We sell glue equipment from a catalogue to box makers, joiners and small packers. They want a collaborative robot arm that applies hot-melt adhesive, complete with its melter and ready for an existing bench.

1. Volume: 100 systems a year.
2. Reach at least 850 mm from the base axis, with glue laid on top and side faces at any nozzle angle.
3. Payload 5 kg, its centre up to 100 mm in front of the tool flange. Every joint turns at 180°/s.
4. The bead's place repeats within 0.1 mm.
5. Tool flange to ISO 9409-1-50-4-M6. The bench has a 132 mm circle for four M8 screws and two 8 mm pins. A beam 1.5 m above it may carry equipment.
6. The arm runs from our control box: 48 V, 30 A peak, RS-485 bus, with a stop button.
7. Glue at up to 200 °C and 58 bar, through a 0.5 mm orifice. At least 3.5 litres of melt in stock, refilled by hand or automatically. Ready 45 minutes after a cold start.
8. Supply: 230 V, at most 2,100 W for the glue equipment, and 6 bar of air.
9. If a heated hose is used, it is our stock type: 40 mm outside, 8 mm bore, 9/16-18 UNF swivels, bent no tighter than 120 mm radius, fed from a G1/2 port.
10. Whatever stands on the floor or table fits 750 × 500 × 850 mm, hose apart. No unit weighs over 50 kg, so two people can place it.
11. People work beside it. A stop holds the arm, shuts off the glue and releases its pressure. Surfaces touched in use stay below 60 °C.
12. Filter and pump can be changed with glue still in stock.
13. Works cost at most €16,000 without the control box; tooling at most €40,000.

We turn, mill, weld, paint and assemble in house. Suppliers nearby do castings, forgings, plastics, sheet metal, springs, extrusions, grinding, rubber and circuit boards.

## Design

**What the arm has to hold up**

The worst pose is straight out and level. I choose 490 mm for the upper arm, 370 mm for the forearm and 124 mm to the flange axis, 984 mm in all. With the wrist turned outward, the payload's centre lies 1.12 m from the shoulder: 5 × 9.81 × 1.12 = 55 N m. I estimate 6 kg for the upper arm, 2.6 kg for the forearm and 2.7 kg for the wrist. Even with each mass placed at its far end, they add 78 N m. The shoulder therefore holds 133 N m, and by the same sum the elbow holds 55 N m and the wrist tilt 18 N m.

A gantry or a four-axis arm could reach the area, but neither can turn the nozzle to a side face at any angle. A round nozzle needs five axes for that, and a sixth keeps its hose clear.

**Where the glue is melted**

A melter on the flange would need no hose. But 3.5 litres of melt weigh about 3.5 kg, which leaves 1.5 kg for tank, heaters and valve. So the melter stands apart, and only a valve head of about 1.4 kg rides on the flange.

The hose is 40 mm thick and the joints' cable bores are 19 mm or less, so it runs outside. Two holders guide it along the upper arm. Beyond them a spring balancer on the beam carries about 1.7 kg of hose, blocks and saddle, within its range of 1 to 2.5 kg. The bends at elbow and wrist are laid at 160 mm radius, and the saddle has 260 mm.

**Six joints from three drives**

A planetary gear with one arc minute of play would move the nozzle 0.29 mm at 984 mm, three times the allowance. I use 100:1 strain wave gears, with one encoder on the rotor and one on the output.

| Joint | Holds | Rated / peak |
|---|---|---|
| Shoulder | 133 N m | 137 / 333 N m |
| Elbow | 55 N m | 67 / 157 N m |
| Wrist tilt | 18 N m | 24 / 54 N m |

One size smaller fails at shoulder and elbow. The waist needs no holding torque on a level bench and shares the elbow's drive. All three wrist joints share the small one. Three sets of parts instead of six help the cost.

At 180°/s the motors turn at 3,000 rpm. The shoulder motor gives 2.4 N m; with 75 % efficiency that is 2.4 × 100 × 0.75 = 180 N m. Its peak takes 333 / 75 / 0.153 N m/A = 29 A, and its board gives 30 A. Spring-applied brakes hold every joint without power: through the gears they give 240, 120 and 40 N m against the table's 133, 55 and 18 N m.

The waist's crossed roller bearing has a pitch diameter of 65 mm. A 333 N m tilting moment loads it with 2 × 333 / 0.065 = 10.2 kN, against a static rating of 20.9 kN.

**Links without dies**

Eight housings take the drives or their outputs. Die casting would need eight dies and break the tooling limit; milling from solid would waste most of each block. Sand-cast A356 with walls mostly 4 mm thick needs only patterns and cores, and is machined where drives, tubes and caps seat.

Between the housings run 6061 tubes, bonded on 30 mm spigots and pinned. The upper tube is thinnest at its seats, 106 mm outside and 101 mm inside. The shoulder's peak gives 333,000 / 20,550 mm³ = 16 MPa there. The turret floor is up to 14 mm thick, because the whole arm's tilting moment passes through it. Sintered PA12 caps snap into the housings.

**Pressure from shop air**

A gear pump would need its own motor, drive and hot shaft seal. A 50 mm air cylinder uses the air we have. It drives a 19 mm piston on a 14 mm rod, which delivers both ways:

- Down: 1,178 N / 154 mm² = 76 bar, 6 cm³.
- Up: 990 N / 130 mm² = 76 bar, 5 cm³.

A 22 mm piston on a 16 mm rod would give only 58.6 bar going down and 55 bar going up. Here 58 bar takes 4.6 bar of air, and the rest of the 6 bar is left for friction.

Barrel and plunger are hardened, ground 420 stainless. The coupling lets the plunger float sideways, so the cylinder puts no side load on the barrel. A 65 bar relief valve guards the glue side, since full air could give 76 bar; hose and pump valves are rated for 100 bar.

**Tank and heat**

The cast tank holds about 4.2 litres up to the level probe: 164 × 184 × 150 mm, less its fins and sloping floor. Four 400 W heaters serve tank and manifold. About 10 kg of aluminium and 4 kg of glue need (10 × 0.9 + 4 × 2.2) kJ/K × 180 K / 1.6 kW = 33 minutes, before losses. With 300 W for the hose, 150 W for the head and 50 W for controls, the total is 2,100 W.

The tank hangs on four posts. Their sleeves have 1.25 mm of play each way, since the farthest post moves about 1.2 mm from the pump as the tank warms. Die-cut felt 12 mm thick lines tank and manifold.

**The valve in the head**

A spring shuts the needle with 43 N; glue at 65 bar lifts it with 20 N. Air on the 14 mm piston gives 90 N, against 55 N of spring at full lift. The heater block is milled aluminium. The head covers stand a few millimetres from it, too hot for PA12, so they are moulded in PPS despite the volume. Hands can meet them far above 60 °C, so they need felt and an outer shell, whose thickness has to be worked out. The head grows wider, and its hose port must move out, as only 5 mm lie between the upper cover and the hose end. A spacer milled from PPS with 40 % glass separates block and bracket; common phenolic laminates don't bear the block's 200 °C for long.

**Folded covers**

Moulds for hood, deck and lid would take most of the tooling money at 100 sets a year. All are laser cut, folded from 1.5 mm steel and powder coated, like the walls. Moulding is kept for the head covers and the hose blocks, of which 600 halves are needed a year.

**Wires, air and the stop**

The 48 V and bus wires pass from board to board through the hollow joints. A thin tube, fixed to each output, keeps them off the fast rotor. The head's leads and air run inside the hose. The pump, feed and nozzle valves get their 24 V only through the stop contact. A stop closes the nozzle, vents the pump and opens the dump valve to the tank. Motors, gears, bearings, brakes, heaters, hose, balancer and all valves but the needle valve in the head are bought.

**Building and reaching things later**

Each drive is built and run in on the bench, then screwed into its housing from the base outward. The tank hangs in the top plate before that goes into the cabinet; the pump follows from above. With the cock under the manifold shut, the pump lifts out past a full tank. The filter unscrews through the rear hatch, and heaters come out through side hatches.

**Check against the brief**

- Volume: processes suit 100 a year.
- Reach: met, 984 mm for the bare arm; with the hose on, to be tested. Missed at 850 mm for side faces turned away from the base, as the nozzle stands 420 mm off the wrist: can the buyer turn the work?
- Payload: not shown yet, as 133 of 137 N m at the shoulder rests on estimated masses; the hose and holders on the upper arm take part of that small margin, so the links are to be weighed, and lightened if need be. Speed: 3,000 rpm takes 39 of the 48 V without load; whether the other 9 V suffice under load is to be worked out from the windings' resistance.
- Repeatability: to be tested.
- Flange, bench, control box and hose connections: met as drawn, with four M6 on 50 mm, four M8 and two 8 mm pins on 132 mm, 48 V and RS-485 with the draw held to 30 A, and 9/16-18 UNF from G1/2.
- Glue pressure: 58 bar isn't proven yet; the sums give 76 bar both ways before friction. That leaves 18 bar for friction, to be tested.
- 200 °C: to be tested. Orifice: met, 0.5 mm.
- Stock: met, 4.2 litres. Refilling: met by hand through the lid; the automatic feed is fitted, but still needs a suction lance in the granulate bin, which isn't included. Warm-up: to be tested.
- Electrical supply: open, as the rated powers use up all 2,100 W before heater tolerance and the 24 V supply's losses. The control board must cap the heaters' draw, which isn't in the model yet. Air: met, 6 bar.
- Hose radius: met as laid, 160 mm; to be tested in motion.
- Size: met, about 675 × 425 × 730 mm with screen, filter and feed tube.
- Mass: melter about 38 kg and arm 23 kg by estimate; to be weighed, since steel covers may add 6 kg.
- Stop functions: met by the circuit. Contact forces, sensed from motor current and encoder twist, and surface temperatures: to be tested; the bare head covers miss theirs. With the arm stretched, the nozzle lies 0.86 + √(0.124² + 0.42²) = 1.3 m from the shoulder. At 180°/s it passes at 4.1 m/s, too fast for a harmless touch, so working beside it is missed as it stands: a safety scanner must slow the arm to a tested speed when someone comes near. Whether the control box can take the scanner's signal and guard that speed is to be checked. Scanner, head shell and joint stops aren't in the model yet, and hold up its release.
- Service with a full tank: met, as the cock and valve springs of at least 0.05 bar hold back the melt's 0.02 bar.
- Works cost and tooling: not costed; suppliers' prices are needed before release. Shared drives, sand castings and folded covers serve them.

Some weak spots stay open. The hose passes the wrist with only about 4 mm to spare, and must be led further out if it touches anywhere in the joints' travel. It also narrows the joints' ranges, which software must guard because there are no hard stops. Overtravel could tear the hose and spray hot glue, so these joints need fixed stops, set after the hose test. The spacer touches the 200 °C block; its PPS bears about 220 °C for long, but may creep under the screws, so it needs an endurance test.

design.py (build123d, millimetres) builds the pieces and their assembly, and ends with product, the parts list, where each made piece names the folder of its shop programs. Its other words: bodies: what moves as one, the first standing still; joins: how the copies of a body hold; joints: a tree, each at 0 in the pose drawn; stops: copies that meet at the end of a range; couples: gears, screws, belts and cables; springs: their two ends; cables: drawn only; order: each copy with the way it comes from, and how far; show: about six seconds of the product at work; stands: false if it is held, hung or bolted down; mounted: what a wall, door or bench holds; yearly: how many are made in a year; spec: the ratings, loads, sizes and flows of such a product; drives: what moves each axis; tools: tool points with their payload; unit: two parts of one bought reducer or screw; tolerances: datums, sizes and fits that matter, by piece. Part 1 of 6:

FILE: design.py
"""Six-axis cobot with a hot-melt head, its hose kit and the melter that feeds it."""

import math
from collections import defaultdict
from dataclasses import dataclass
from functools import cache
from types import SimpleNamespace as Sizes

from build123d import *


X, Y, Z = Vector(1, 0, 0), Vector(0, 1, 0), Vector(0, 0, 1)
UP, DOWN = (Align.CENTER, Align.CENTER, Align.MIN), (Align.CENTER, Align.CENTER, Align.MAX)

# ---------------------------------------------------------------- Threads and fits
PITCH = {2: 0.4, 2.5: 0.45, 3: 0.5, 4: 0.7, 5: 0.8, 6: 1, 8: 1.25, 10: 1.5}
CLEAR = {2: 2.4, 2.5: 2.9, 3: 3.4, 4: 4.5, 5: 5.5, 6: 6.6, 8: 9}
HEAD = {2: 3.8, 2.5: 4.5, 3: 5.5, 4: 7, 5: 8.5, 6: 10}
KEY = {2: 1.5, 2.5: 2, 3: 2.5, 4: 3, 5: 4, 6: 5}
COUNTERBORE = {2: 4.2, 2.5: 5, 3: 6, 4: 7.5, 5: 9.5, 6: 11}
CLINCH = {3: (4.2, 6.3, 1.5), 4: (5.4, 7.9, 2), 5: (6.4, 8.7, 2)}  # shank, body and height of a press nut
SLIP, TIGHT, SNUG, BOND = 0.04, 0.03, 0.01, 0.1  # on diameter: a pilot, a press fit, the seat of a bearing ring, a glue line
EDGE = 0.4  # lead-in on every turned edge
TAPPING, TAPPING_PILOT, TAPPING_CLEAR = 3.5, 2.8, 4  # thread-forming screws in plastics
UNF_HOSE, UNF_NOZZLE = (14.29, 1.411), (9.53, 1.058)  # 9/16-18 UNF and 3/8-24 UNF: diameter, pitch
G_HALF, G_QUARTER, G_EIGHTH = (20.96, 1.814), (13.16, 1.337), (9.73, 0.907)  # G1/2, G1/4 and G1/8
G_THREE_QUARTERS, G_THREE_EIGHTHS = (26.44, 1.814), (16.66, 1.337)  # G3/4 and G3/8

# ---------------------------------------------------------------- The arm's axes
BASE_AT, BASE_ANGLE = (267, 760, 283), 67  # on a bench
SHOULDER_HEIGHT, UPPER_ARM, FOREARM, WRIST = 195, 490, 370, 124
SHOULDER_OFFSET, ELBOW_OFFSET, WRIST_OFFSET = 180, 130, 136
UPPER_ARM_ANGLE, FOREARM_ANGLE, HEAD_ANGLE = 120, 22, -8
PAYLOAD, RATIO, SPEED = 5, 100, 180

# ---------------------------------------------------------------- Joint drives
PILOT_DEPTH, SPLINE_PILOT, SPLINE_RECESS = 2, 2, 1.5
BRAKE_EAR, RING_WIDTH, READER_HEIGHT, READER_FOOT = 2, 3.5, 9, 3
BOARD, RING_PILOT = 1.6, 4
WAVE_WASHER = Sizes(strip=0.3, waves=3, fitted=1.5, free=3)  # the rotor's stack of -0.3 to +0.5 leaves it neither solid nor slack
CENTRING = 0.02  # play of the pilots that centre motor and flexspline on the circular spline
BUSH_PLAY = 0.12  # of the ground cable tube in its bush, once that is pressed in
SHIM, NIP = 0.2, 0.03  # a shim is picked to each measured ring of the roller bearing, which then stands so much proud of its seat
SHAFT_FLAT, TAIL_BUSH, LINER = 0.5, 8, 0.3  # depth of the flats on the rotor shaft; length of the cable tube's bush; wall of its liner


@dataclass(frozen=True, eq=False)
class Drive:
    """One size of joint. z runs along its axis toward the output, from the face of the housing that takes it."""

    name: str
    size: int  # frame size of the strain wave gear
    torque: tuple  # rated and peak at the output
    bore: float  # of the housing; also the circular spline's outside
    flange: tuple  # diameter, screw circle, count, thread, screw length
    roller: tuple  # crossed roller bearing: bore, outside, width
    roller_at: float
    seal: tuple  # lip seal: bore, outside, width
    washer: tuple  # diameter, thickness
    gear: tuple  # pitch circle, reach of the cup ahead of the spline, width of the spline, pilot diameter
    gear_screws: tuple  # circle, count, thread, length; they hold the circular spline to the gear housing
    motor_screws: tuple  # they hold the finished motor to the circular spline, from the rear
    boss: tuple  # of the flexspline: diameter, thickness, pilot bore
    boss_screws: tuple
    link_screws: tuple
    link_floor: tuple  # thickness of the next link's floor, its cable hole, its dowel
    tube: float  # cable tube, 0.5 wall
    bearing: tuple  # rotor bearings: number, bore, outside, width, shoulder, lip
    retainer: tuple  # of the front bearing: diameter, thickness
    retainer_screws: tuple
    motor: tuple  # stator outside, stack, end winding, stator bore, rotor bore, bare rim, N m
    motor_housing: float
    shield_screws: tuple
    lead_hole: tuple  # radius and diameter of the hole for the motor's leads
    brake: tuple  # diameter, length, N m
    standoff: tuple  # circle, thread, across flats, length
    encoder: float  # diameter of the rings
    board: tuple  # name, diameter, centre hole
    winding_gap: float = 1.5  # between the end winding and the end shield

    def __post_init__(self):
        z = Sizes(flange=self.roller_at + RING_PILOT, roller=self.roller_at + self.roller[2], boss=self.roller_at - self.washer[1], heads=0.7)
        z.shoulder = z.roller + SHIM - NIP
        z.seal = z.roller + 0.5
        z.front = z.seal + self.seal[2] + 0.5
        z.flange_heads = z.front - self.flange[3] - 0.5
        z.link = z.front + 1
        z.hub = z.link + PILOT_DEPTH
        z.spline = z.boss - self.gear[1]
        z.motor = z.spline - self.gear[2]
        z.teeth = z.motor + SPLINE_RECESS + 0.5
        z.front_bearing = z.motor + SPLINE_RECESS - 1
        z.journal = z.front_bearing - 0.5
        z.wall = z.front_bearing - self.bearing[3]
        z.stack = z.wall - 1 - self.motor[2]
        z.stack_end = z.stack - self.motor[1]
        z.shield = z.stack_end - self.motor[2] - self.winding_gap
        z.brake = z.shield - self.bearing[3] / 2 - 2.5
        z.rear_bearing = z.brake + 1.5 + WAVE_WASHER.fitted
        z.reader = z.brake - self.brake[1]
        z.motor_ring = z.reader - 1 - RING_WIDTH
        z.output_ring = z.motor_ring - 1 - RING_WIDTH
        z.board = z.brake - BRAKE_EAR - self.standoff[3]
        object.__setattr__(self, "z", z)


# The two harness plugs of a wrist board stand on pegs: place and turn. Both lie flat and stay within the board's rim when mated, so they are plugged before the drive goes in.
WRIST_PLUGS, PLUG_PEG, PEG_PITCH = [((-18.5, 0), 180), ((14, 0), 90)], 3, 4.7
POWER_PLUGS, BUS_PLUGS = (-25.5, 18.8), [(-27, -11.5), (14, -11.5)]  # on an arm board, supply and bus have separate plugs
WRIST_BOARD, ARM_BOARD = ("Wrist driver board", 56, 12), ("Arm driver board", 76, 18)
SMALL = Drive(
    "Small", 17, (24, 54), bore=60, flange=(72, 66, 8, 3, 25), roller=(30, 55, 10), roller_at=4, seal=(40, 50, 4), washer=(40, 2),
    gear=(43.2, 21.4, 6.5, 46), gear_screws=(54, 12, 3, 25), motor_screws=(54.5, 3, 2.5, 40), boss=(27, 4, 12), boss_screws=(19, 6, 3, 12), link_screws=(34, 8, 3, 12), link_floor=(7, 14, 3),
    tube=10, bearing=(6802, 15, 24, 5, 17.5, 21), motor=(50, 14, 4, 35, 26, 1.6, 0.42), motor_housing=59, shield_screws=(54.5, 4, 2, 10), lead_hole=(21.5, 4.5),
    retainer=(36, 2), retainer_screws=(31, 3, 2, 6), brake=(38, 11, 0.4), standoff=(49, 2.5, 5, 20), encoder=24, board=WRIST_BOARD)
MEDIUM = Drive(
    "Medium", 25, (67, 157), bore=85, flange=(97, 91, 12, 3, 30), roller=(50, 80, 13), roller_at=5, seal=(60, 72, 5), washer=(60, 2.5),
    gear=(63.5, 21.8, 10, 66), gear_screws=(75, 12, 4, 25), motor_screws=(76, 3, 3, 50), boss=(40, 5.5, 22), boss_screws=(30, 8, 4, 16), link_screws=(42, 8, 5, 12), link_floor=(8, 24, 4),
    tube=20, bearing=(6805, 25, 37, 7, 28.5, 33), motor=(70, 18, 5, 51, 40, 2, 1.25), motor_housing=82, shield_screws=(76, 4, 2.5, 12), lead_hole=(31, 5.5),
    retainer=(51, 2.5), retainer_screws=(45, 3, 2.5, 8), brake=(56, 9, 1.2), standoff=(63, 3, 5.5, 18), encoder=38, board=ARM_BOARD, winding_gap=1)
LARGE = Drive(
    "Large", 32, (137, 333), bore=110, flange=(142, 131, 12, 4, 35), roller=(80, 120, 16), roller_at=6, seal=(95, 110, 6), washer=(86, 3),
    gear=(81.3, 23.8, 14, 88), gear_screws=(100, 12, 5, 30), motor_screws=(103, 6, 3, 12), boss=(52, 7, 26), boss_screws=(40, 8, 5, 20), link_screws=(68, 8, 6, 16), link_floor=(10, 24, 5),
    tube=20, bearing=(6805, 25, 37, 7, 28.5, 33), motor=(85, 23, 5.5, 63, 51, 2.2, 2.4), motor_housing=96, shield_screws=(90.5, 4, 2.5, 12), lead_hole=(37, 7),
    retainer=(51, 2.5), retainer_screws=(45, 3, 2.5, 8), brake=(56, 16, 2.4), standoff=(63, 3, 5.5, 25), encoder=38, board=ARM_BOARD)
DRIVES = (SMALL, MEDIUM, LARGE)
LEAD_ANGLE, READER_ANGLE, BRAKE_LEAD_ANGLE = 320, 60, 148

# ---------------------------------------------------------------- Link housings: two cylinders that meet in a tee
WALL, END_WALL, STOCK = 4, 8, 2
MOUTH_DEPTH, SPIGOT, TUBE_PIN = 22, 30, 4
CAP_RIM, CAP_LEDGE, CAP_RING, CAP_CATCH = 2.5, 5, 2, 7  # flush caps
CAP_BARBS, CAP_NOTCH = Sizes(count=6, width=6, slot=1.2), Sizes(width=6, gap=1, undercut=2)
LARGE_CAP, MEDIUM_CAP, SMALL_CAP = 120, 72, 58
UPPER_TUBE, FOREARM_TUBE = Sizes(d=106, wall=3, seat=101), Sizes(d=78, wall=2.5, seat=74)
BASE_D, BASE_HEIGHT, BASE_RING = 168, 106, (162, 6)
BASE_CIRCLE, BASE_THREAD, BASE_PIN = 132, 8, 8  # four M8 and two locating holes on a 132 circle
BASE_SOCKET = Sizes(z=48, boss=34, out=88, thread=20, pitch=1.5)


@dataclass(frozen=True, eq=False)
class Tee:
    """The run lies along z, with its working end at -nose and its cap at +tail; the branch reaches out along x."""

    name: str
    run: float
    nose: float
    tail: float
    edge: float
    cap: float
    run_end: tuple  # ("floor", drive), ("mouth", drive) or ("spigot", tube)
    branch: float
    reach: float
    branch_end: tuple
    skirt: float = 0
    slab: float = 0  # thickness of a floor that is cast thicker round the hub, with its screws sunk

    @property
    def run_face(self):
        return Plane((0, 0, -self.nose), X, -Z)

    @property
    def branch_face(self):
        return Plane((self.reach, 0, 0), Z, X)

    @property
    def cap_face(self):
        return Plane((0, 0, self.tail), X, Z)

    @property
    def ends(self):
        return (self.run_face, *self.run_end), (self.branch_face, *self.branch_end)


TURRET = Tee("Turret", BASE_D, SHOULDER_HEIGHT - BASE_HEIGHT - MEDIUM.z.link, 75, 16, LARGE_CAP, ("floor", MEDIUM), 148, 95, ("mouth", LARGE), skirt=23.5, slab=14)
SHOULDER = Tee("Shoulder drum", 148, SHOULDER_OFFSET - TURRET.reach - LARGE.z.link, 62, 12, LARGE_CAP, ("floor", LARGE), UPPER_TUBE.d, 86, ("spigot", UPPER_TUBE))
ELBOW = Tee("Elbow housing", UPPER_TUBE.d, 62, 55, 12, MEDIUM_CAP, ("spigot", UPPER_TUBE), 100, 65, ("mouth", MEDIUM))
FOREARM_ROOT = Tee("Forearm root", 100, ELBOW_OFFSET - ELBOW.reach - MEDIUM.z.link, 44, 12, MEDIUM_CAP, ("floor", MEDIUM), FOREARM_TUBE.d, 60, ("spigot", FOREARM_TUBE))
FOREARM_END = Tee("Forearm end", 84, 75, 44, 11, SMALL_CAP, ("mouth", SMALL), FOREARM_TUBE.d, 54, ("spigot", FOREARM_TUBE))
WRIST_1 = Tee("First wrist housing", 84, WRIST_OFFSET - FOREARM_END.nose - SMALL.z.link, 44, 11, SMALL_CAP, ("floor", SMALL), 80, 65, ("mouth", SMALL))
WRIST_2 = Tee("Second wrist housing", 80, WRIST - WRIST_1.reach - SMALL.z.link, 42, 10, SMALL_CAP, ("floor", SMALL), 76, 92, ("mouth", SMALL))
TEES = (TURRET, SHOULDER, ELBOW, FOREARM_ROOT, FOREARM_END, WRIST_1, WRIST_2)
UPPER_TUBE.length = UPPER_ARM - SHOULDER.reach - ELBOW.nose
FOREARM_TUBE.length = FOREARM - FOREARM_ROOT.reach - FOREARM_END.reach
FLANGE = Sizes(face=37, pilot=63, step=4, recess=31.5, depth=4, circle=50, thread=6, dowel=6)  # ISO 9409-1-50-4-M6

# ---------------------------------------------------------------- Head: z is 0 at the tool flange's face and negative below it
ADAPTER = Sizes(d=78, thick=18, flat=-32, bore=20, screws=[(-7, -9), (7, -9)], dowels=[(-14.5, -9), (14.5, -9)], guide_screws=[(20, -6), (33, -6)])
BRACKET = Sizes(width=36, thick=12, knee=-35, foot=-140, inside=-52, end=-207, screws=[(10, -168), (10, -184)], dowels=[(10, -176), (10, -191)], slot=(10, -52, -128))  # slot: width, and the centres of its ends
HEAD_DOWEL = (3, 10)
HEAD_X, NOZZLE_Y, PORT_Y = -9, -9, 62
HEATER_BLOCK = Sizes(x=(-23, 5), face=2, lug=28, top=-158, shelf=-209, back=78, heel=-232, toe=14, bottom=-268)
MODULE = Sizes(side=22, top=-208, bottom=-277, cylinder=14, floor=-227, air_seal=-236.5, weep=-238, seal=-239.5, chamber=8, air=-231, glue=-250, screws=-241, spread=7.5, cap_thread=(16, 1))
NEEDLE = Sizes(d=2, head=2.2, lift=1, seat=-281, seat_d=1.5, piston=(-224, -218), spring_top=-205)
AIR_SEAL, NEEDLE_SEAL = (6, 3), (MODULE.chamber, 6)  # bore and length; each lies on the wall between them
NOZZLE_TIP, ORIFICE = -291, 0.5
NOZZLE_CHAMBER = Sizes(d=5, cone=118)  # its conical floor leads the needle's point onto the seat
SPRING = Sizes(wire=1.3, outer=8.6, coils=5.5, free=16.7, fitted=NEEDLE.spring_top - NEEDLE.piston[1])  # 43 N shut the needle against 20 N of glue at 65 bar
COVER_WALL, PORT_RING = 2.25, (6, 1.5)
UPPER_COVER = Sizes(x=(-31, 11), y=(-26, 34), z=(-206, -135), tower=28, top=-66)
LOWER_COVER = [(-207, -32, 14, -27, 84), (-234, -31, 13, -26.5, 83.5), (-277, -27, 9, -25, 18)]  # rows: z, x0, x1, y0, y1
LOWER_COVER_SCREW = (40, -222)
SOLENOID = Sizes(x=(11, 37), y=(0, 22), z=(-206, -144), at=(24, 11), screws=[(11, -168), (11, -196)])
HEAD_HEATER, HEAD_SENSOR = Sizes(y=20, d=8, length=60), Sizes(y=6.5, d=4, length=40)
HEAD_EARTH, HEAD_FUSE, SET_SCREW = (-18.5, 22), (-1.5, -182), (3, 3)

# ---------------------------------------------------------------- Hose kit: in the arm's frame
HOSE, HOSE_BORE, HOSE_PLANE = 40, 8, -128
HOSE_BEND = 4 * HOSE  # radius of its bends at elbow and wrist
# The corners of its way: it loops out beside the elbow
HOSE_WAY = Sizes(past_holder=103, elbow=(-470, -264, 687), before_saddle=392, past_saddle=145, wrist=(260, -89, 753))
SHELL = 3  # wall of the moulded blocks
HOSE_GRIP = HOSE - 1  # blocks and saddle squeeze its soft cover
HOLDER = Sizes(along=(202, 351), out=119, wall=4, width=42, ring=57, ring_width=36, neck=28, slit=1.5, screws=(66, 82))
HOSE_BLOCK = Sizes(d=66, length=56, ear=41, ear_length=34, ear_height=16, screw=35.5, boss=8, tab=(22, 4),
                   shoulder=(-155, HOSE_PLANE, 212), slope=108, elbow=79, forearm=112)  # elbow and forearm: along the hose, from the corner before
SADDLE = Sizes(at=Vector(50, -240, 880), turn=23, bend=260, cradle=16, clamp=9, wall=7, screws=27, ear=(-18, 14), eye=33, shift=-6, rib=3, ribs=(6.5, -4))
BALANCER = Sizes(z=1236, d=116, rim=26, stop=1148, sleeve=(1034, 1085), loop=1001)

# ---------------------------------------------------------------- Melter
LENGTH, DEPTH, CORNER = 670, 335, (590, 88)
SHEET, PLATE, LIP, LIP_SCREW = 1.5, 2.5, 22, 13
FLOOR, CEILING = 30, 406
ROOF = CEILING + PLATE
RAIL = Sizes(x=(20, 590), webs=(45, 300), foot=32, top=26, hole=13, screws=(60, 305, 550), eye=465)
DOOR = Sizes(left=4, right=304, deep=15, gap=1, pivot=(294, 9), locks=[(35, 388), (35, 59)], lock=19)
MIDDLE_PANEL, CORNER_COVER_AT = (308, 511), 514
VENTS = Sizes(x=432, low=147, pitch=12, count=20, size=(20, 6))
MAIN_SWITCH, TEST_PLUG = Sizes(at=(472, 96), cut=(28, 36)), Sizes(at=(354, 62), hole=10)
SCREEN = Sizes(at=(158, 301), frame=(222, 144), panel=(207, 133), glass=(168, 88), body=(176, 102), out=20, screws=(192, 118))
STRIP = Sizes(width=114, thick=3, screws=(62, 417), lamps=16, lamp_low=205, lamp_pitch=11, lamp=5, keypad=(58, 110, 194))
LAMP_BOARD = Sizes(size=(44, 200), z=285, screws=(34, 188), plugs={"control": (0, -94), "keypad": (0, -86)})
# Hood, deck and lid are folded from the same sheet as the walls; their corners show a seam and a bend relief
HOOD = Sizes(top=624, foot=((0, 205), (0, 168)), crown=((21, 200), (3, 148)), lip=22, screws=100)  # foot and crown: x and y at the top plate and at its top
HOOD_BACK, SEAM = 495, 0.3  # height of the low part behind the hood; gap between two flanges that meet at a corner
HOOD_WINDOW, HOOD_GROOVE = Sizes(x=165, z=(424, 442)), Sizes(top=(171, 530), width=2.5)
DECK = Sizes(x=206, z=497, slope=8.8, screws={"Hood back": (45, 165), "Deck": (240, 405, 545)}, screw_z=421, flanges=((30, 185), (222, 325), (365, 560)), foot=((355, 405), 41), foot_screw=(380, 32))
LID = Sizes(x=(250, 436), foot=(259, 428), apron=421, gap=1, hinge=186, drop=8, pin=4, grip=(266, 427), opens=100.5)  # drop: of the pin under the deck's top
STAY = Sizes(at=(30, 185), length=85)  # a hexagon spacer ties the hood's back to the top plate
SOCKET = Sizes(at=(303, 247), flange=88, screws=50, rows=[(0, 6, 64), (5, 45, 48), (8, 85, 39), (9, 115, 37)], top=(5, 138, 38), lean=28, collar=(30, 10), bore=28)  # rows: shift, height, diameter
FEED_TUBE = Sizes(d=(26, 32), pitch=13, skew=9.6, through=[(-37, 668), (-74, 701), (-117, 712), (-164, 696), (-202, 659), (-233, 605), (-246, 545)], end=(-248, 482))
ELECTRICS = Sizes(x=(24, 232), y=63, step=152, recess=32, board=(110, 263), board_size=(120, 80), board_screws=(110, 70), supply=(120, 352), relays=(52, 104, 156), relay_z=186,
                  rail=(78, 226), rail_z=91, unit=(85, 70))  # under its step the plate stands back for the rail's units, whose height and depth are those of DIN 43880
CONTROL_PLUGS = {"supply": (40, 32), "panel": (0, 32), "robot": (-37, 32), "level": (-52, 18), "contactor": (-52, -8), "lamps": (52, 22), "tank": (52, 8), "hose": (52, -8), "booster": (40, -32),
                 "pump": (22, -32), "feed": (4, -32), "relay 1": (-44, -32), "relay 2": (-28, -32), "relay 3": (-12, -32)}  # on the control board
TANK = Sizes(x=(245, 425), y=(75, 275), z=(222, 440), parting=300, wall=8, corner=15, floor=(235, 246), pad=233, lugs=(266, 404), lug_out=22, fins=(-12, 10, 32, 54, 76), heater_z=230)  # 5 litres
MANIFOLD = Sizes(x=(96, TANK.pad), y=(82, 196), z=(213, 325), suction=240, delivery=268, cross_y=160, drain_z=223, hose_x=112, dump_x=188, relief_x=218, cock_x=205,
                 bolts=[(y, z) for y in (90, 188) for z in (238, 292)])
EXHAUST = Sizes(at=(345, 423), pad=(40, 6), notch=32, filter=(50, 55))  # the feed's air leaves the tank's rear wall by a pipe and a filter outside; an overfill takes the same way
# A differential pump, which delivers both ways: 6 cm3 going down, 5 cm3 going up, each at 76 bar from 6 bar of air and before friction. Its cylinder has the ISO 15552 mounting
PUMP = Sizes(at=(150, 116), plunger=14, piston=19, stroke=40, cylinder=50, barrel=(246, 340), posts=42, screws=36, mount=46.5, rod_end=400, plate=(102, 76, 4), opening=66)
REGULATOR_AT, THUMBWHEEL = (70, 24), Sizes(d=64, z=(430, 440), flutes=30, spindle=8, flat=3, turn=135, ticks=13)  # its rim stands 8 out of the hood's window
AIR_VALVES = {"pump": (110, 245), "feed": (215, 245)}
HOSE_SOCKET_AT, AIR_AT, FEED_AIR_AT, ROBOT_AT, MAINS_AT = [(298 + 45 * k, ELECTRICS.rail_z) for k in range(5)]  # in a row, beside the way that glue can drip
HATCH = Sizes(at=(150, 269), size=(250, 182), opening=(216, 200), sill=150, screws=(234, 150), hose=(MANIFOLD.hose_x, MANIFOLD.delivery), hole=70)  # a hand and a spanner reach hose nut, filter and valves
DRIP = Sizes(width=212, y=(165, 375), slope=12, walls=(198, 177), tab=(20, 158, 175))  # the chute under all of the manifold's ports; its lip stands 140 over the table
SIDE_HATCH = Sizes(size=(200, 190), opening=(168, 158), screws=(184, 174), z=230, rear_x=510, left_y=150)  # one at the tank's heaters and cut-outs, one at the manifold's heater and bolts
EARTH_BAR = Sizes(at=(310, 150), length=115, screws=103, ways=13, pitch=7, height=9)
INSULATION = 12
POST_SLEEVE, POST_PLAY = (6.4, 9, 4), 2.5  # the tank hangs on sleeves in wide holes, so that it can grow 1.2 away from the pump


# ================================================================ Features that many pieces share
def polar(r, angle, z=0):
    return Vector(r * math.cos(math.radians(angle)), r * math.sin(math.radians(angle)), z)


def rising(angle):
    """The direction that rises by angle from x toward z."""
    return X.rotate(Axis.Y, -angle)


def circle_of(diameter, count, start=0):
    return [tuple(polar(diameter / 2, start + 360 * k / count))[:2] for k in range(count)]


def facing(at, normal):
    """A plane through a point. Its x is the piece's x, or the piece's y where it looks along x."""
    normal = Vector(normal).normalized()
    across = Y if abs(normal.X) > 0.9 else X
    return Plane(Vector(at), across - normal * across.dot(normal), normal)


def above(z):
    return facing((0, 0, z), Z)


def below(z):
    return facing((0, 0, z), -Z)


def broken(outline):
    """An outline of (diameter, z) or (diameter, z, chamfer) as (radius, z), with its square outside corners chamfered."""
    points = [Vector(p[0] / 2, p[1]) for p in outline]
    sense = math.copysign(1, sum(a.cross(b).Z for a, b in zip(points, points[1:] + points[:1])))
    out = []
    for k, here in enumerate(points):
        back, on = points[k - 1] - here, points[(k + 1) % len(points)] - here
        size = outline[k][2] if len(outline[k]) > 2 else min(EDGE, math.floor(4 * min(back.length, on.length)) / 10)
        square = abs(back.normalized().dot(on.normalized())) < 0.01 and sense * on.cross(back).Z > 0
        out += [here + back.normalized() * size, here + on.normalized() * size] if square and here.X > 0 and size > 0 else [here]
    return [(round(p.X, 4), round(p.Y, 4)) for p in out]


def half(outline, sharp=False, plane=Plane.XY):
    """The half section of a round piece, to be revolved about the plane's normal."""
    with BuildSketch(Plane(plane.origin, plane.x_dir, -plane.y_dir)) as section:
        Polygon(*([(p[0] / 2, p[1]) for p in outline] if sharp else broken(outline)), align=None)
    return section.sketch


def ring(bore, outside, z0, z1):
    return [(bore, z0), (outside, z0), (outside, z1), (bore, z1)]


def spin(outline, plane=Plane.XY, sharp=True, mode=Mode.ADD):
    """Revolves an outline about the plane's normal, in the part that is being built."""
    revolve(half(outline, sharp, plane), Axis(plane.origin, plane.z_dir), mode=mode)


def rod(plane, d, z0, z1, mode=Mode.ADD):
    with Locations(plane.offset(min(z0, z1))):
        Cylinder(d / 2, abs(z1 - z0), align=UP, mode=mode)


def block(xs, ys, zs, mode=Mode.ADD, plane=Plane.XY):
    with Locations(plane.location * Pos(min(xs), min(ys), min(zs))):
        Box(*(abs(b - a) for a, b in (xs, ys, zs)), align=Align.MIN, mode=mode)


def taper(plane, xs, ys, zs, radius=0, mode=Mode.ADD):
    """A block that narrows by a degree on every side, from the first z to the second."""
    centre, way = plane.from_local_coords((sum(xs) / 2, sum(ys) / 2, zs[0])), plane.z_dir * (zs[1] - zs[0])
    with BuildSketch(Plane(centre, plane.x_dir, way)) as foot:
        Rectangle(abs(xs[1] - xs[0]), abs(ys[1] - ys[0]))
        if radius:
            fillet(foot.vertices(), radius)
    extrude(foot.sketch, way.length, taper=1, mode=mode)


@dataclass
class Holes:
    """Like holes into a face. kind: "drill", "flat" (square bottom), "ream" or "tap"; seat: diameter and depth of a counterbore; point: the drill's angle."""

    face: Plane
    spots: list
    d: float
    depth: float
    kind: str = "drill"
    through: bool = False
    seat: tuple = None
    pitch: float = None
    point: float = 140

    def __post_init__(self):
        self.pitch = self.pitch or PITCH.get(self.d)
        self.core = round((self.d - self.pitch) * 20) / 20 if self.kind == "tap" else self.d
        self.drilled = self.depth + (0 if self.through else 2 * self.pitch if self.kind == "tap" else 1 if self.kind == "ream" else 0)

    def places(self, sunk=None):
        """Where a screw's head bears at each hole."""
        return [self.face.location * Pos(x, y, -(sunk if sunk is not None else self.seat[1] if self.seat else 0)) for x, y in self.spots]

    def outline(self):
        mouth = [(0, 0), (self.seat[0], 0), (self.seat[0], -self.seat[1]), (self.d, -self.seat[1])] if self.seat else [(0, 0), (self.d, 0)]
        if self.through or self.kind == "flat":
            return mouth + [(self.d, -self.depth), (0, -self.depth)]
        step = [(self.d, -self.depth), (self.core, -self.depth)] if self.kind == "tap" else []
        return mouth + step + [(self.core, -self.drilled), (0, -self.drilled - self.core / 2 * math.tan(math.radians(90 - self.point / 2)))]


def drill(*patterns):
    """Cuts patterns of holes into the part that is being built."""
    for holes in patterns:
        with BuildPart() as cutter:
            spin(holes.outline())
        with Locations(*holes.places(0)):
            add(cutter.part, mode=Mode.SUBTRACT)


def set_screw_holes(face, spots, to_axis, d):
    """For the set screws that hold cartridges of diameter d; they break 1 mm into the bore."""
    return Holes(face, spots, SET_SCREW[0], to_axis - d / 2 + 1, "tap", through=True)


def threads_of(patterns):
    return [{"male": False, "d": h.d, "pitch": h.pitch, "from": at.position, "to": (at * Pos(0, 0, -h.depth)).position} for h in patterns if h.kind == "tap" for at in h.places(0)]


def stud_thread(d, z0, z1, pitch=None):
    return [{"male": True, "d": d, "pitch": pitch or PITCH[d], "from": (0, 0, z0), "to": (0, 0, z1)}]


def hexagon(across, z, plane=Plane.XY):
    with BuildSketch(plane.offset(z)) as section:
        RegularPolygon(across / 2, 6, major_radius=False)
    return section.sketch


# ================================================================ Standard parts
def make_cap_screw(d, length):
    with BuildPart() as screw:
        spin([(0, -length), (d, -length, d / 8), (d, 0), (HEAD[d], 0, 0), (HEAD[d], d, d / 10), (0, d)], sharp=False)
        extrude(hexagon(KEY[d], d), -0.55 * d, mode=Mode.SUBTRACT)
    return screw.part


def make_button_screw(d, length):
    head = (1.9 if d < 6 else 1.75) * d
    with BuildPart() as screw:
        spin([(0, -length), (0.76 * d, -length), (d, 0.12 * d - length), (d, 0), (head, 0), (head, 0.08 * d), (1.5 * d, 0.35 * d), (0.8 * d, 0.55 * d), (0, 0.55 * d)])
        extrude(hexagon(0.6 * d, 0.55 * d), -0.35 * d, mode=Mode.SUBTRACT)
    return screw.part


def make_set_screw(d, length):
    with BuildPart() as screw:
        spin([(0, -length), (d, -length, d / 8), (d, 0, 0), (0, 0)], sharp=False)
        extrude(hexagon(d / 2, 0), -0.4 * d, mode=Mode.SUBTRACT)
    return screw.part


def make_tapping_screw(length):
    with BuildPart() as screw:
        spin([(0, -length), (0.7, -length), (TAPPING, 2.8 - length), (TAPPING, 0), (6.6, 0), (6.6, 1.7), (4.5, 2.9), (0, 2.9)])
        block((-1.8, 1.8), (-0.4, 0.4), (1.4, 3), Mode.SUBTRACT)
        block((-0.4, 0.4), (-1.8, 1.8), (1.4, 3), Mode.SUBTRACT)
    return screw.part


def make_dowel(d, length):
    with BuildPart() as dowel:
        spin(ring(0, d, 0, length), sharp=False)
    return dowel.part


def make_press_nut(d):
    shank, body, height = CLINCH[d]
    with BuildPart() as nut:
        spin([(d, -0.9), (shank, -0.9), (shank, 0), (body, 0), (body, height), (d, height)])
    return nut.part


def make_o_ring(bore, cord):
    with BuildPart() as seal:
        Torus((bore + cord) / 2, cord / 2)
    return seal.part


def make_sleeve(bore, outside, z0, z1):
    with BuildPart() as sleeve:
        spin(ring(bore, outside, z0, z1))
    return sleeve.part


def make_nut(d, across, height, collar=0):
    with BuildPart() as nut:
        extrude(hexagon(across, 0), height)
        if collar:
            spin([(0, height), (across - 0.4, height), (across - 1.4, height + collar), (0, height + collar)])
        Hole(d / 2)
    return nut.part

# ================================================================ Joint drives: what the maker makes
def bolt_circle(screws, start=0):
    """The spots of (circle, count, ...), half a step off the x axis."""
    return circle_of(screws[0], screws[1], start + 180 / screws[1])


def pilot_size(d):
    """A pilot for a seat of that diameter; the largest seats are milled, not bored, and get more play."""
    return d - (SLIP if d < 90 else 3 * SLIP)


def flat_of(j, z0, z1, mode, play=0):
    """The flat of the rotor shaft's ends: cut from the shaft, or left standing in a bore."""
    r = (j.bearing[1] - 1) / 2
    block((r - SHAFT_FLAT + play, r + 0.3), (-0.3 * j.bearing[1], 0.3 * j.bearing[1]), (z0, z1), mode)


def gear_housing_outline(j):
    z, pilot, clear = j.z, j.gear[3], (j.roller[0] + j.roller[1]) / 2 + 2
    relief = [(clear, j.roller_at), (clear, j.roller_at - 1), (pilot, j.roller_at - 1)] if clear > pilot + 2 else [(pilot, j.roller_at)]
    return [(pilot, z.spline), (pilot_size(j.bore), z.spline), (pilot_size(j.bore), 0), (j.flange[0], 0), (j.flange[0], z.flange), (j.roller[1], z.flange), (j.roller[1], j.roller_at), *relief]


def gear_housing_holes(j):
    z, thread = j.z, j.gear_screws[2]
    return [Holes(above(z.flange), bolt_circle(j.gear_screws), CLEAR[thread], z.flange - z.spline, through=True, seat=(COUNTERBORE[thread], z.flange - z.heads)),
            Holes(above(z.flange), bolt_circle(j.flange[1:]), CLEAR[j.flange[3]], z.flange, through=True),
            Holes(above(z.flange), [(j.flange[1] / 2, 0)], j.flange[3], z.flange, "ream", through=True)]


def make_gear_housing(j):
    with BuildPart() as housing:
        revolve(half(gear_housing_outline(j)), Axis.Z)
        drill(*gear_housing_holes(j))
    return housing.part


def sunk_heads(j):
    """Where the flange is wide enough, the bearing housing keeps its full height and its screws sit in counterbores."""
    return j.flange[0] - j.flange[1] > COUNTERBORE[j.flange[3]] + 2


def bearing_housing_outline(j):
    """Its flange seats on the gear housing, which takes the screws' preload; only the shim's nip reaches the outer ring."""
    z, nose = j.z, j.flange[1] - HEAD[j.flange[3]] - 1
    rim = [(j.flange[0], z.front)] if sunk_heads(j) else [(j.flange[0], z.flange_heads), (nose, z.flange_heads), (nose, z.front)]
    return [(j.roller[1], z.flange), (j.flange[0], z.flange), *rim, (j.seal[1], z.front), (j.seal[1], z.shoulder), (j.roller[1], z.shoulder)]


def bearing_housing_holes(j):
    z, thread = j.z, j.flange[3]
    top, seat = (z.front, (COUNTERBORE[thread], z.front - z.flange_heads)) if sunk_heads(j) else (z.flange_heads, None)
    return [Holes(above(top), bolt_circle(j.flange[1:]), CLEAR[thread], top - z.flange, through=True, seat=seat)]


def make_bearing_housing(j):
    with BuildPart() as housing:
        revolve(half(bearing_housing_outline(j)), Axis.Z)
        drill(*bearing_housing_holes(j))
    return housing.part


def output_hub_outline(j):
    """Its nose centres the flexspline, and gives the cable tube a long seat."""
    z, hollow, bore = j.z, j.link_screws[0] - 3 * j.link_screws[2], j.tube + SLIP
    nose, tip = j.boss[2] - CENTRING, z.boss - j.boss[1] + 0.5
    recess = [(hollow, z.hub), (hollow, z.roller), (bore, z.roller)] if hollow > 2 * j.tube + 6 and j is not SMALL else [(bore, z.hub)]
    return [(bore, tip), (nose, tip), (nose, j.roller_at), (j.roller[0], j.roller_at), (j.roller[0], z.shoulder), (pilot_size(j.seal[0]), z.shoulder), (pilot_size(j.seal[0]), z.hub), *recess]


def output_hub_holes(j):
    z, open_below = j.z, j.link_screws[0] > j.roller[0]
    link_depth = z.hub - z.shoulder if open_below else j.link_screws[3] - j.link_floor[0] + PILOT_DEPTH + 2
    return [Holes(above(z.hub), bolt_circle(j.link_screws), j.link_screws[2], link_depth, "tap", through=open_below),
            Holes(above(z.hub), [(j.link_screws[0] / 2, 0)], j.link_floor[2], j.link_floor[2] + 1, "ream"),
            Holes(below(j.roller_at), bolt_circle(j.boss_screws), j.boss_screws[2], j.boss_screws[3] - j.boss[1] - j.washer[1] + 1, "tap")]


def make_output_hub(j):
    with BuildPart() as hub:
        revolve(half(output_hub_outline(j)), Axis.Z)
        drill(*output_hub_holes(j))
    return hub.part


def make_clamp_washer(j):
    """Clamps the roller bearing's inner ring, and passes the torque from flexspline to hub by the friction of its diamond-filled nickel."""
    with BuildPart() as washer:
        with BuildSketch(above(j.z.boss)):
            Circle(j.washer[0] / 2)
            Circle(j.boss[2] / 2 + 0.15, mode=Mode.SUBTRACT)
            with Locations(*bolt_circle(j.boss_screws)):
                Circle(CLEAR[j.boss_screws[2]] / 2, mode=Mode.SUBTRACT)
        extrude(amount=j.washer[1])
    return washer.part


def make_cable_tube(j):
    """Its outside is ground to h6, and it is bonded into the hub in a jig that holds it on the bearing's axis."""
    with BuildPart() as tube:
        with BuildSketch(above(j.z.output_ring)):
            Circle(j.tube / 2)
            Circle(j.tube / 2 - 0.5, mode=Mode.SUBTRACT)
        extrude(amount=j.z.roller - j.z.output_ring)
    return tube.part


def motor_collar(j):
    """The thickness of the collar that takes the motor's screws; without one they run the length of its wall."""
    return 6 if j.motor_screws[0] > j.motor_housing else 0


def motor_housing_outline(j):
    z, (stator, _, _, _, _, rim, _), (_, _, outside, _, _, lip) = j.z, j.motor, j.bearing
    collar, back, pilot = j.motor_screws[0] + COUNTERBORE[j.motor_screws[2]], z.motor - motor_collar(j), j.gear[3] - CENTRING
    front = [(collar, z.motor), (collar, back), (j.motor_housing, back)] if motor_collar(j) else [(j.motor_housing, z.motor)]
    return [(lip, z.motor + SPLINE_RECESS), (pilot, z.motor + SPLINE_RECESS), (pilot, z.motor), *front, (j.motor_housing, z.shield), (stator + BOND / 2, z.shield),
            (stator + BOND / 2, z.stack), (stator - rim, z.stack), (stator - rim, z.wall), (outside - SNUG, z.wall), (outside - SNUG, z.front_bearing), (lip, z.front_bearing)]


def motor_screw_holes(j, z0, z1):
    return Holes(above(z1), bolt_circle(j.motor_screws), j.motor_screws[2] + 0.2, z1 - z0, through=True)


def motor_housing_holes(j):
    z, thread, nose = j.z, j.retainer_screws[2], j.z.motor + SPLINE_RECESS
    return [Holes(above(nose), bolt_circle(j.retainer_screws), CLEAR[thread], nose - z.wall, through=True, seat=(COUNTERBORE[thread], thread + 0.3)),
            motor_screw_holes(j, z.motor - motor_collar(j) if motor_collar(j) else z.shield, z.motor),
            Holes(below(z.shield), bolt_circle(j.shield_screws), j.shield_screws[2], round(j.shield_screws[3] - z.shield + z.brake + 1, 1), "tap")]


def retainer_holes(j):
    return [Holes(above(0), bolt_circle(j.retainer_screws), j.retainer_screws[2], j.retainer[1], "tap", through=True)]


def make_retainer(j, tapped=True):
    """Holds the front bearing's outer ring against the gear's rearward thrust (209 N at most), so that this bearing locates the rotor both ways."""
    with BuildPart() as retainer:
        spin(ring(j.bearing[5], j.retainer[0], -j.retainer[1], 0))
        if tapped:
            drill(*retainer_holes(j))
    return retainer.part


def make_motor_housing(j):
    with BuildPart() as housing:
        revolve(half(motor_housing_outline(j)), Axis.Z)
        drill(*motor_housing_holes(j))
    return housing.part


def end_shield_outline(j):
    z, (_, _, outside, width, _, lip), spigot = j.z, j.bearing, j.motor[0] + BOND / 2 - SLIP
    top, floor = z.rear_bearing + width, z.rear_bearing - WAVE_WASHER.fitted
    return [(lip, z.brake), (j.motor_housing, z.brake), (j.motor_housing, z.shield), (spigot, z.shield), (spigot, z.shield + 1), (outside + 6, z.shield + 1), (outside + 6, top), (outside, top), (outside, floor), (lip, floor)]


def end_shield_holes(j):
    rear, thick = below(j.z.brake), j.z.shield - j.z.brake
    ties = [] if motor_collar(j) else [Holes(rear, bolt_circle(j.motor_screws), j.motor_screws[2] + 0.2, thick + 1, through=True)]
    return [Holes(rear, bolt_circle(j.shield_screws), CLEAR[j.shield_screws[2]], thick, through=True),
            Holes(rear, circle_of(j.standoff[0], 3), j.standoff[1], thick + 1, "tap", through=True),
            Holes(rear, circle_of(2 * j.lead_hole[0], 1, -LEAD_ANGLE), j.lead_hole[1], thick + 1, through=True), *ties]


def make_end_shield(j):
    with BuildPart() as shield:
        revolve(half(end_shield_outline(j)), Axis.Z)
        drill(*end_shield_holes(j))
    return shield.part


def generator_seat(j):
    """Ground with the journals in one holding, and a light press fit in its H6 bore, so that the wave generator runs true."""
    return j.bearing[1] - 1 + 2 * SNUG


def rotor_shaft_outline(j):
    z, (_, size, _, width, shoulder, _) = j.z, j.bearing
    bore, end, journal, seat, collar = j.tube + 1, size - 1 - BOND / 2, size + SNUG, j.motor[4] - BOND / 2, j.motor[4] + 3
    nose, behind, bush = z.spline + SPLINE_PILOT, z.rear_bearing + width, z.motor_ring + TAIL_BUSH
    return [(bore, bush), (j.tube + 2, bush), (j.tube + 2, z.motor_ring), (end, z.motor_ring), (end, z.brake), (journal, z.brake), (journal, behind), (shoulder, behind), (shoulder, z.stack_end - 1.2), (collar, z.stack_end - 1.2),
            (collar, z.stack_end), (seat, z.stack_end), (seat, z.stack), (shoulder, z.stack), (shoulder, z.wall), (journal, z.wall), (journal, z.journal), (generator_seat(j), z.journal), (generator_seat(j), nose), (bore, nose)]


def shaft_flats(j):
    """From the shoulder to the end: for the wave generator, and for the brake disc."""
    return (j.z.journal, j.z.spline + SPLINE_PILOT), (j.z.brake, j.z.motor_ring)


def make_rotor_shaft(j):
    with BuildPart() as shaft:
        revolve(half(rotor_shaft_outline(j)), Axis.Z)
        for span in shaft_flats(j):
            flat_of(j, *span, Mode.SUBTRACT)
    return shaft.part


def make_driver_board(j):
    with BuildPart() as board:
        with BuildSketch():
            Circle(j.board[1] / 2)
            Circle(j.board[2] / 2, mode=Mode.SUBTRACT)
            with Locations(*circle_of(j.standoff[0], 3)):
                Circle(j.standoff[1] / 2 + 0.1, mode=Mode.SUBTRACT)
            if j is SMALL:
                with Locations(*[Location(at, turn) for at, turn in WRIST_PLUGS]), GridLocations(PEG_PITCH, 0, 2, 1):
                    Circle(PLUG_PEG / 2, mode=Mode.SUBTRACT)
        extrude(amount=BOARD)
    return board.part


# ================================================================ Joint drives: what the maker buys
def make_roller_ring(j, inner):
    (bore, outside, width), low = j.roller, j.roller_at
    track, mid, vee = (bore + outside) / 2 - 0.4, low + width / 2, 0.27 * width
    face, far, tip = (track - 0.5, bore, track + 2 * vee - 0.5) if inner else (track + 0.5, outside, track + 2 * vee + 0.5)
    with BuildPart() as race:  # the row of rollers is the ridge on the inner ring
        spin([(far, low), (face, low, 0), (face, mid - vee), (tip, mid, 0), (face, mid + vee), (face, low + width, 0), (far, low + width)], sharp=False)
    return race.part


def make_ball_ring(j, inner):
    _, bore, outside, width, shoulder, _ = j.bearing
    face, far = (shoulder + 0.3, bore) if inner else (shoulder + 0.5, outside)
    with BuildPart() as race:  # the row of balls is the ridge on the inner ring
        spin([(far, 0), (face, 0, 0), (face, width / 2 - 1), (face + 2, width / 2, 0), (face, width / 2 + 1), (face, width, 0), (far, width)], sharp=False)
    return race.part


def make_lip_seal(j):
    (bore, outside, width), z = j.seal, j.z.seal
    with BuildPart() as seal:
        spin([(outside + 0.2, z), (outside + 0.2, z + width), (bore + 2, z + width), (bore - 0.8, z + 1), (bore + 1.5, z + 0.3), (bore + 4, z + width - 1.5), (outside - 2.5, z + width - 1.5), (outside - 2.5, z)])
    return seal.part


def make_v_ring(j):
    """Sits on the cable tube; its lip runs on the wave generator and keeps the grease out of the hollow shaft."""
    d, z, (lip, width) = j.tube, j.z.spline + SPLINE_PILOT, (3, 4.5) if j is SMALL else (4, 6)
    with BuildPart() as seal:
        spin([(d - 0.6, z + 2), (d + 1.5, z + 2), (d + 2 * lip - 0.6, z - 0.2), (d + 2 * lip, z + 0.3), (d + 2.5, z + 2.6), (d + lip + 1, z + 3), (d + lip + 1, z + width), (d - 0.6, z + width)])
    return seal.part


def make_tail_bush(j):
    """In the rear end of the rotor shaft; it centres the cable tube at the output encoder's ring."""
    with BuildPart() as bush:
        spin(ring(j.tube + BUSH_PLAY + TIGHT, j.tube + 2 + TIGHT, j.z.motor_ring, j.z.motor_ring + TAIL_BUSH), sharp=False)
    return bush.part


def make_tube_liner(j):
    """Stands out of both ends of the cable tube, and is flared where the harness bends to the board."""
    outside, tail, front = j.tube - 1 - BOND, j.z.output_ring, j.z.roller + 1
    bore = outside - 2 * LINER
    with BuildPart() as liner:
        spin([(bore, front), (bore, tail - 0.2), (bore + 0.8, tail - 1), (outside + 2, tail - 1.4), (outside + 2, tail - 1), (outside + 0.6, tail - 0.7), (outside, tail), (outside, front)])
    return liner.part


def shim_size(j, inner):
    return (j.roller[0] + 0.2, j.roller[0] + 7) if inner else (j.seal[1] + 0.5, j.roller[1] - 0.2)


def make_bearing_shim(j, inner):
    with BuildPart() as shim:
        spin(ring(*shim_size(j, inner), j.z.shoulder - SHIM, j.z.shoulder))
    return shim.part


def spline_holes(j):
    return [Holes(above(j.z.spline), bolt_circle(screws), screws[2], j.gear[2], "tap", through=True) for screws in (j.gear_screws, j.motor_screws)]


def make_circular_spline(j):
    z, (teeth, _, _, pilot) = j.z, j.gear
    with BuildPart() as spline:
        spin([(teeth + 0.1, z.spline + SPLINE_PILOT), (pilot - CENTRING, z.spline + SPLINE_PILOT), (pilot - CENTRING, z.spline), (j.bore - SLIP, z.spline), (j.bore - SLIP, z.motor), (pilot, z.motor),
              (pilot, z.motor + SPLINE_RECESS), (teeth + 0.1, z.motor + SPLINE_RECESS)], sharp=False)
        drill(*spline_holes(j))
    return spline.part


def boss_holes(j):
    return Holes(below(j.z.boss - j.boss[1]), bolt_circle(j.boss_screws), CLEAR[j.boss_screws[2]], j.boss[1], through=True)


def make_flexspline(j):
    z, cup, (boss, thick, bore) = j.z, j.gear[0] - 0.3, j.boss
    with BuildPart() as flexspline:
        spin([(bore, z.boss), (boss, z.boss), (boss, z.boss - 0.8), (cup - 4, z.boss - 0.8), (cup, z.boss - 2.8), (cup, z.teeth), (cup - 1.4, z.teeth), (cup - 1.4, z.boss - 3),
              (cup - 4.6, z.boss - 1.4), (boss, z.boss - 1.4), (boss, z.boss - thick), (bore, z.boss - thick)])
        drill(boss_holes(j))
    return flexspline.part


def make_wave_generator(j):
    """Its hub bears on the front bearing's inner ring."""
    rear, front, outside, bore, hub = j.z.teeth, j.z.spline + SPLINE_PILOT, j.gear[0] - 1.9, j.bearing[1] - 1, (j.bearing[4], j.z.front_bearing)
    with BuildPart() as generator:  # the groove is the gap between the races of its flexible bearing
        spin([(bore, hub[1]), hub, (hub[0], rear), (outside, rear), (outside, front), (outside - 3, front), (outside - 3, front - 2), (outside - 9, front - 2), (outside - 9, front), (bore, front)], sharp=False)
        flat_of(j, rear + EDGE, front - EDGE, Mode.ADD, BOND / 2)
    return generator.part


def make_stator(j):
    (outside, stack, overhang, bore, _, rim, _), low = j.motor, j.z.stack_end
    with BuildPart() as stator:
        spin(ring(bore, outside, low, low + stack), sharp=False)
        with Locations((0, 0, low)), PolarLocations(bore / 2, 18):
            Box(2.4, 1.2, stack, align=UP, mode=Mode.SUBTRACT)
    return stator.part


def make_windings(j):
    (outside, stack, overhang, bore, _, rim, _), low = j.motor, j.z.stack_end
    with BuildPart() as windings:
        for z in (low - overhang, low + stack):
            spin(ring(bore + 2.6, outside - 2 * rim, z, z + overhang), sharp=False)
        for z in (low - overhang - 1, low + stack + 1.5):
            with Locations((0, 0, z)), PolarLocations((bore + outside) / 4, 18):
                Box(outside - bore, 1, overhang - 0.5, align=UP, mode=Mode.SUBTRACT)
    return windings.part


def make_rotor(j):
    (_, stack, _, gap, bore, _, _), low = j.motor, j.z.stack_end
    with BuildPart() as rotor:
        spin(ring(bore, gap - 1.2, low, low + stack), sharp=False)
        with Locations((0, 0, low)), PolarLocations(gap / 2 - 0.6, 16):
            Box(4, 0.5, stack, align=UP, mode=Mode.SUBTRACT)
    return rotor.part

def reader_holes(j, face):
    """The two screws of the encoder reader."""
    r = j.encoder / 2 + 3.7
    return facing((0, 0, face), -Z), [tuple(polar(r, side * math.degrees(7 / r) - READER_ANGLE))[:2] for side in (-1, 1)]


def brake_holes(j):
    return [Holes(*reader_holes(j, j.z.reader), 2, 4, "tap")]


def make_brake(j):
    z, outside, hub = j.z, j.brake[0], j.bearing[1] + 4
    with BuildPart() as brake:
        spin([(hub + 1, z.reader), (outside, z.reader), (outside, z.brake), (hub + 1, z.brake), (hub + 1, z.brake - 1), (outside - 5, z.brake - 1), (outside - 5, z.brake - 3.4), (hub + 1, z.brake - 3.4)])
        with BuildSketch(above(z.brake - BRAKE_EAR)):
            with PolarLocations((j.standoff[0] + outside) / 4, 3):
                SlotCenterToCenter((j.standoff[0] - outside) / 2, j.standoff[2] + 0.5)
            Circle(outside / 2 - 1, mode=Mode.SUBTRACT)
        extrude(amount=BRAKE_EAR)
        drill(Holes(above(z.brake), circle_of(j.standoff[0], 3), CLEAR[j.standoff[1]], BRAKE_EAR, through=True), *brake_holes(j))
    return brake.part


def make_brake_disc(j):
    z, bore, hub, disc = j.z, j.bearing[1] - 1, j.bearing[1] + 4, j.brake[0] - 6
    with BuildPart() as rotor:
        spin([(bore, z.reader + 2), (hub, z.reader + 2), (hub, z.brake - 3.2), (disc, z.brake - 3.2), (disc, z.brake - 1.2), (hub, z.brake - 1.2), (hub, z.brake), (bore, z.brake)], sharp=False)
        flat_of(j, z.reader + 2 + EDGE, z.brake - EDGE, Mode.ADD, BOND / 2)
    return rotor.part


def make_encoder_ring(j, on_motor):
    bore, low = (j.bearing[1] - 1, j.z.motor_ring) if on_motor else (j.tube + BOND / 2, j.z.output_ring)
    with BuildPart() as magnet:
        spin(ring(bore, j.encoder, low, low + RING_WIDTH), sharp=False)
    return magnet.part


def make_encoder_reader(j):
    r, rear = j.encoder / 2, below(j.z.reader)
    with BuildPart() as reader:
        with BuildSketch(rear.rotated((0, 0, READER_ANGLE))):
            Circle(r + 6.5)
            Circle(r + 0.5, mode=Mode.SUBTRACT)
            with Locations((r, 0)):
                Rectangle(2 * r - 6, 21, mode=Mode.INTERSECT)
        extrude(amount=READER_FOOT)
        block((r + 0.5, r + 5.5), (-3.8, 3.8), (0, READER_HEIGHT), plane=rear.rotated((0, 0, READER_ANGLE)))
        drill(Holes(*reader_holes(j, j.z.reader - READER_FOOT), CLEAR[2], READER_FOOT, through=True))
    return reader.part


def standoff_holes(j):
    return [Holes(above(j.standoff[3]), [(0, 0)], j.standoff[1], 7, "tap")]


def make_standoff(j):
    _, thread, across, length = j.standoff
    with BuildPart() as standoff:
        extrude(hexagon(across, 0, Plane.XY.rotated((0, 0, 30))), length)
        rod(Plane.XY, thread, -6, 0)
        drill(*standoff_holes(j))
    return standoff.part


def make_wave_washer(j):
    """A split wave spring with flat crests, at its working height."""
    w, inside, outside = WAVE_WASHER, j.bearing[5] / 2, j.bearing[2] / 2 - 0.2
    step, rise = 30 / w.waves, w.fitted - w.strip
    sections = []
    for k in range(1, 12 * w.waves):
        z = rise * (0, 0, 0, 0.5, 1, 1, 1, 1, 1, 0.5, 0, 0)[k % 12]
        sections.append(Face(Wire.make_polygon([polar(r, k * step, z + h) for r, h in ((inside, 0), (outside, 0), (outside, w.strip), (inside, w.strip))])))
    with BuildPart() as washer:
        loft(sections, ruled=True)
    return washer.part

# ================================================================ Links

def mouth_holes(face, j, turned=False):
    """The screws of a drive, and the dowel that clocks it. turned: the drive goes in half a turn from the face's x."""
    return [Holes(face, bolt_circle(j.flange[1:]), j.flange[3], j.flange[4] - j.z.flange_heads + 1, "tap"),
            Holes(face, circle_of(j.flange[1], 1, 180 * turned), j.flange[3], j.flange[3] + 0.5, "ream")]


def floor_holes(face, j, slab=0):
    thick, cable, dowel = j.link_floor
    return [Holes(face, bolt_circle(j.link_screws), CLEAR[j.link_screws[2]], slab or thick, through=True),
            Holes(face, [(j.link_screws[0] / 2, 0)], dowel, slab or thick, "ream", through=True),
            Holes(face, [(0, 0)], cable, slab or thick, through=True)]


def slab_holes(t):
    j = t.run_end[1]
    return [Holes(above(t.slab - t.nose), bolt_circle(j.link_screws), COUNTERBORE[j.link_screws[2]], t.slab - j.link_floor[0], "flat")] if t.slab else []


def floor_pad(j):
    """Diameter of the faced pad on which the link's screws bear."""
    return j.link_screws[0] + HEAD[j.link_screws[2]] + 2


def pin_face(t, face, tube):
    """Where the pin that clocks a tube enters the spigot: on the side that looks away from the shoulder drum's cap."""
    way = X if t.run_end[0] == "spigot" else -Z if t is SHOULDER else Z
    return facing(face.origin + face.z_dir * SPIGOT / 2 + way * tube.seat / 2, way)


def end_holes(t, face, kind, j):
    if kind == "spigot":
        return [Holes(pin_face(t, face, j), [(0, 0)], TUBE_PIN, WALL + 3, "ream", through=True)]
    return mouth_holes(face, j, t is FOREARM_END) if kind == "mouth" else floor_holes(face, j, t.slab)


def mouth_outline(j):
    return [(0, 0), (j.bore + 1, 0), (j.bore, -0.5), (j.bore, -MOUTH_DEPTH - 0.5), (0, -MOUTH_DEPTH - 0.5)]


def cap_seat_outline(cap):
    bore = cap - 2 * CAP_LEDGE
    return [(0, 0), (cap, 0), (cap, -CAP_RIM), (bore + 1, -CAP_RIM), (bore, -CAP_RIM - 0.5), (bore, -CAP_CATCH), (bore + 3, -CAP_CATCH), (bore + 3, -END_WALL), (0, -END_WALL)]


def spigot_outline(tube):
    return [(0, 0), (tube.seat - 2 * BOND, 0), (tube.seat - 2 * BOND, SPIGOT - 1), (tube.seat - 2 * BOND - 2, SPIGOT), (0, SPIGOT)]


def room_outline(d, length, kind, j):
    """What the core leaves hollow behind a working end, from its face back over length."""
    inside = d - 2 * WALL
    if kind == "mouth":
        neck = j.bore - 2 * STOCK
        return [(0, 0), (neck, 0), (neck, -MOUTH_DEPTH), (inside, -MOUTH_DEPTH), (inside, -length), (0, -length)]
    if kind == "spigot":
        neck = j.seat - 2 * WALL
        return [(0, SPIGOT), (neck, SPIGOT), (neck, -5), (inside, -11), (inside, -length), (0, -length)]
    thick, pad = j.link_floor[0], floor_pad(j)
    return [(0, -thick), (pad, -thick), (pad, 1 - thick), (inside - 6, 1 - thick), (inside, -2 - thick), (inside, -length), (0, -length)]


def tee_skin(t):
    with BuildPart() as skin:
        rod(Plane.XY, t.run, -t.nose - t.skirt, t.tail)
        fillet(skin.edges().sort_by(Axis.Z)[-1], t.edge)
        rod(t.branch_face, t.branch, -t.reach, 0)
        for face, kind, tube in t.ends:
            if kind == "spigot":
                spin(spigot_outline(tube), face)
    return skin.part


def floor_slab(t):
    """Carries the arm's tilting moment from the hub to the wall; a trough in it clears the collar of the branch's drive."""
    j = t.branch_end[1]
    end = j.z.motor - 18
    with BuildPart() as slab:
        block((-t.run, t.run), (-t.run, t.run), (-t.nose, t.slab - t.nose))
        spin([(0, 0), (j.bore + 3, 0), (j.bore + 3, end), (j.bore - 21, end - 7), (0, end - 7)], t.branch_face, mode=Mode.SUBTRACT)
    return slab.part


def tee_room(t):
    """The hollow of the casting, between the floor and the wall that takes the cap."""
    top, low = t.tail - END_WALL, t.run_end[1].link_floor[0] + 1 - t.nose if t.run_end[0] == "floor" else -t.nose
    with BuildPart() as run:
        spin(room_outline(t.run, t.nose + top, *t.run_end), t.run_face)
        fillet(run.edges().filter_by(GeomType.CIRCLE).sort_by(Axis.Z)[-1], t.edge - END_WALL + 2)
    with BuildPart() as room:
        spin(room_outline(t.branch, t.reach - t.run / 8, *t.branch_end), t.branch_face)
        block((0, t.run / 2), (-t.run, t.run), (top - 1.5, t.run), Mode.SUBTRACT)
        block((0, t.run / 2), (-t.run, t.run), (-t.run, low), Mode.SUBTRACT)
        add(run.part)
        if t.slab:
            add(floor_slab(t), mode=Mode.SUBTRACT)
    return room.part


def machine_end(face, kind, j):
    """Bores a housing's mouth, or sinks the pilot for the hub in its floor."""
    if kind == "mouth":
        spin(mouth_outline(j), face, mode=Mode.SUBTRACT)
    if kind == "floor":
        spin([(0, 0), (j.seal[0] + 1, 0), (j.seal[0], -0.5), (j.seal[0], -PILOT_DEPTH), (0, -PILOT_DEPTH)], face, mode=Mode.SUBTRACT)


SKIRT_PAD = 100


def skirt_outline(t, stock=0):
    """The hollow under the skirt; only the pad in its middle is faced."""
    inside = t.run - 2 * WALL - 2
    return [(0, stock), (SKIRT_PAD, stock), (SKIRT_PAD, -1), (inside - 10, -1), (inside, 4), (inside, t.skirt + 4 * stock), (0, t.skirt + 4 * stock)]


def make_link_housing(t):
    with BuildPart() as housing:
        add(tee_skin(t))
        add(tee_room(t), mode=Mode.SUBTRACT)
        if t.skirt:
            spin(skirt_outline(t), t.run_face, mode=Mode.SUBTRACT)
        spin(cap_seat_outline(t.cap), t.cap_face, mode=Mode.SUBTRACT)
        for face, kind, j in t.ends:
            machine_end(face, kind, j)
            drill(*end_holes(t, face, kind, j))
        drill(*slab_holes(t))
    return housing.part


BASE_TOP, BASE_BOTTOM = above(BASE_HEIGHT), below(0)
BASE_SIDE = facing((BASE_SOCKET.out, 0, BASE_SOCKET.z), X)
BASE_HOLES = [Holes(BASE_BOTTOM, circle_of(BASE_CIRCLE, 4, 45), BASE_THREAD, 16, "tap", through=True),
              Holes(BASE_BOTTOM, circle_of(BASE_CIRCLE, 2, 90), BASE_PIN, 10, "ream"),
              Holes(BASE_SIDE, [(0, 0)], BASE_SOCKET.thread, 12, "tap", through=True, pitch=BASE_SOCKET.pitch)]


def base_skin():
    with BuildPart() as skin:
        rod(Plane.XY, BASE_D, 0, BASE_HEIGHT)
        rod(BASE_SIDE, BASE_SOCKET.boss, -12, 0)
    return skin.part


def base_room():
    inside, neck, collar, ledge = BASE_D - 2 * WALL - 2, MEDIUM.bore - 2 * STOCK, MEDIUM.flange[0] + 4, BASE_CIRCLE - 2 * BASE_THREAD
    with BuildPart() as room:
        spin([(0, END_WALL), (ledge, END_WALL), (ledge, 16), (inside - 6, 16), (inside, 19), (inside, BASE_HEIGHT - 13), (inside - 10, BASE_HEIGHT - 8), (collar + 10, BASE_HEIGHT - 8),
              (collar, BASE_HEIGHT - 13), (collar, BASE_HEIGHT - MOUTH_DEPTH), (neck, BASE_HEIGHT - MOUTH_DEPTH), (neck, BASE_HEIGHT), (0, BASE_HEIGHT)])
    return room.part


def make_base():
    with BuildPart() as base:
        add(base_skin())
        add(base_room(), mode=Mode.SUBTRACT)
        spin(ring(BASE_RING[0], BASE_D + 2, -BASE_RING[1], 0), BASE_TOP, mode=Mode.SUBTRACT)
        spin(cap_seat_outline(LARGE_CAP), BASE_BOTTOM, mode=Mode.SUBTRACT)
        machine_end(BASE_TOP, "mouth", MEDIUM)
        drill(*mouth_holes(BASE_TOP, MEDIUM, True), *BASE_HOLES)
    return base.part


BASE_SOCKET_THREAD = stud_thread(BASE_SOCKET.thread, 0, -9, BASE_SOCKET.pitch)


def make_base_socket():
    with BuildPart() as socket:
        spin([(0, -9), (BASE_SOCKET.thread, -9), (BASE_SOCKET.thread, 0), (23, 0), (23, 22), (19, 22), (19, 12), (0, 12)])
        extrude(hexagon(25, 0), 5)
        block((8, 10), (-1, 1), (12, 22))  # key
    return socket.part
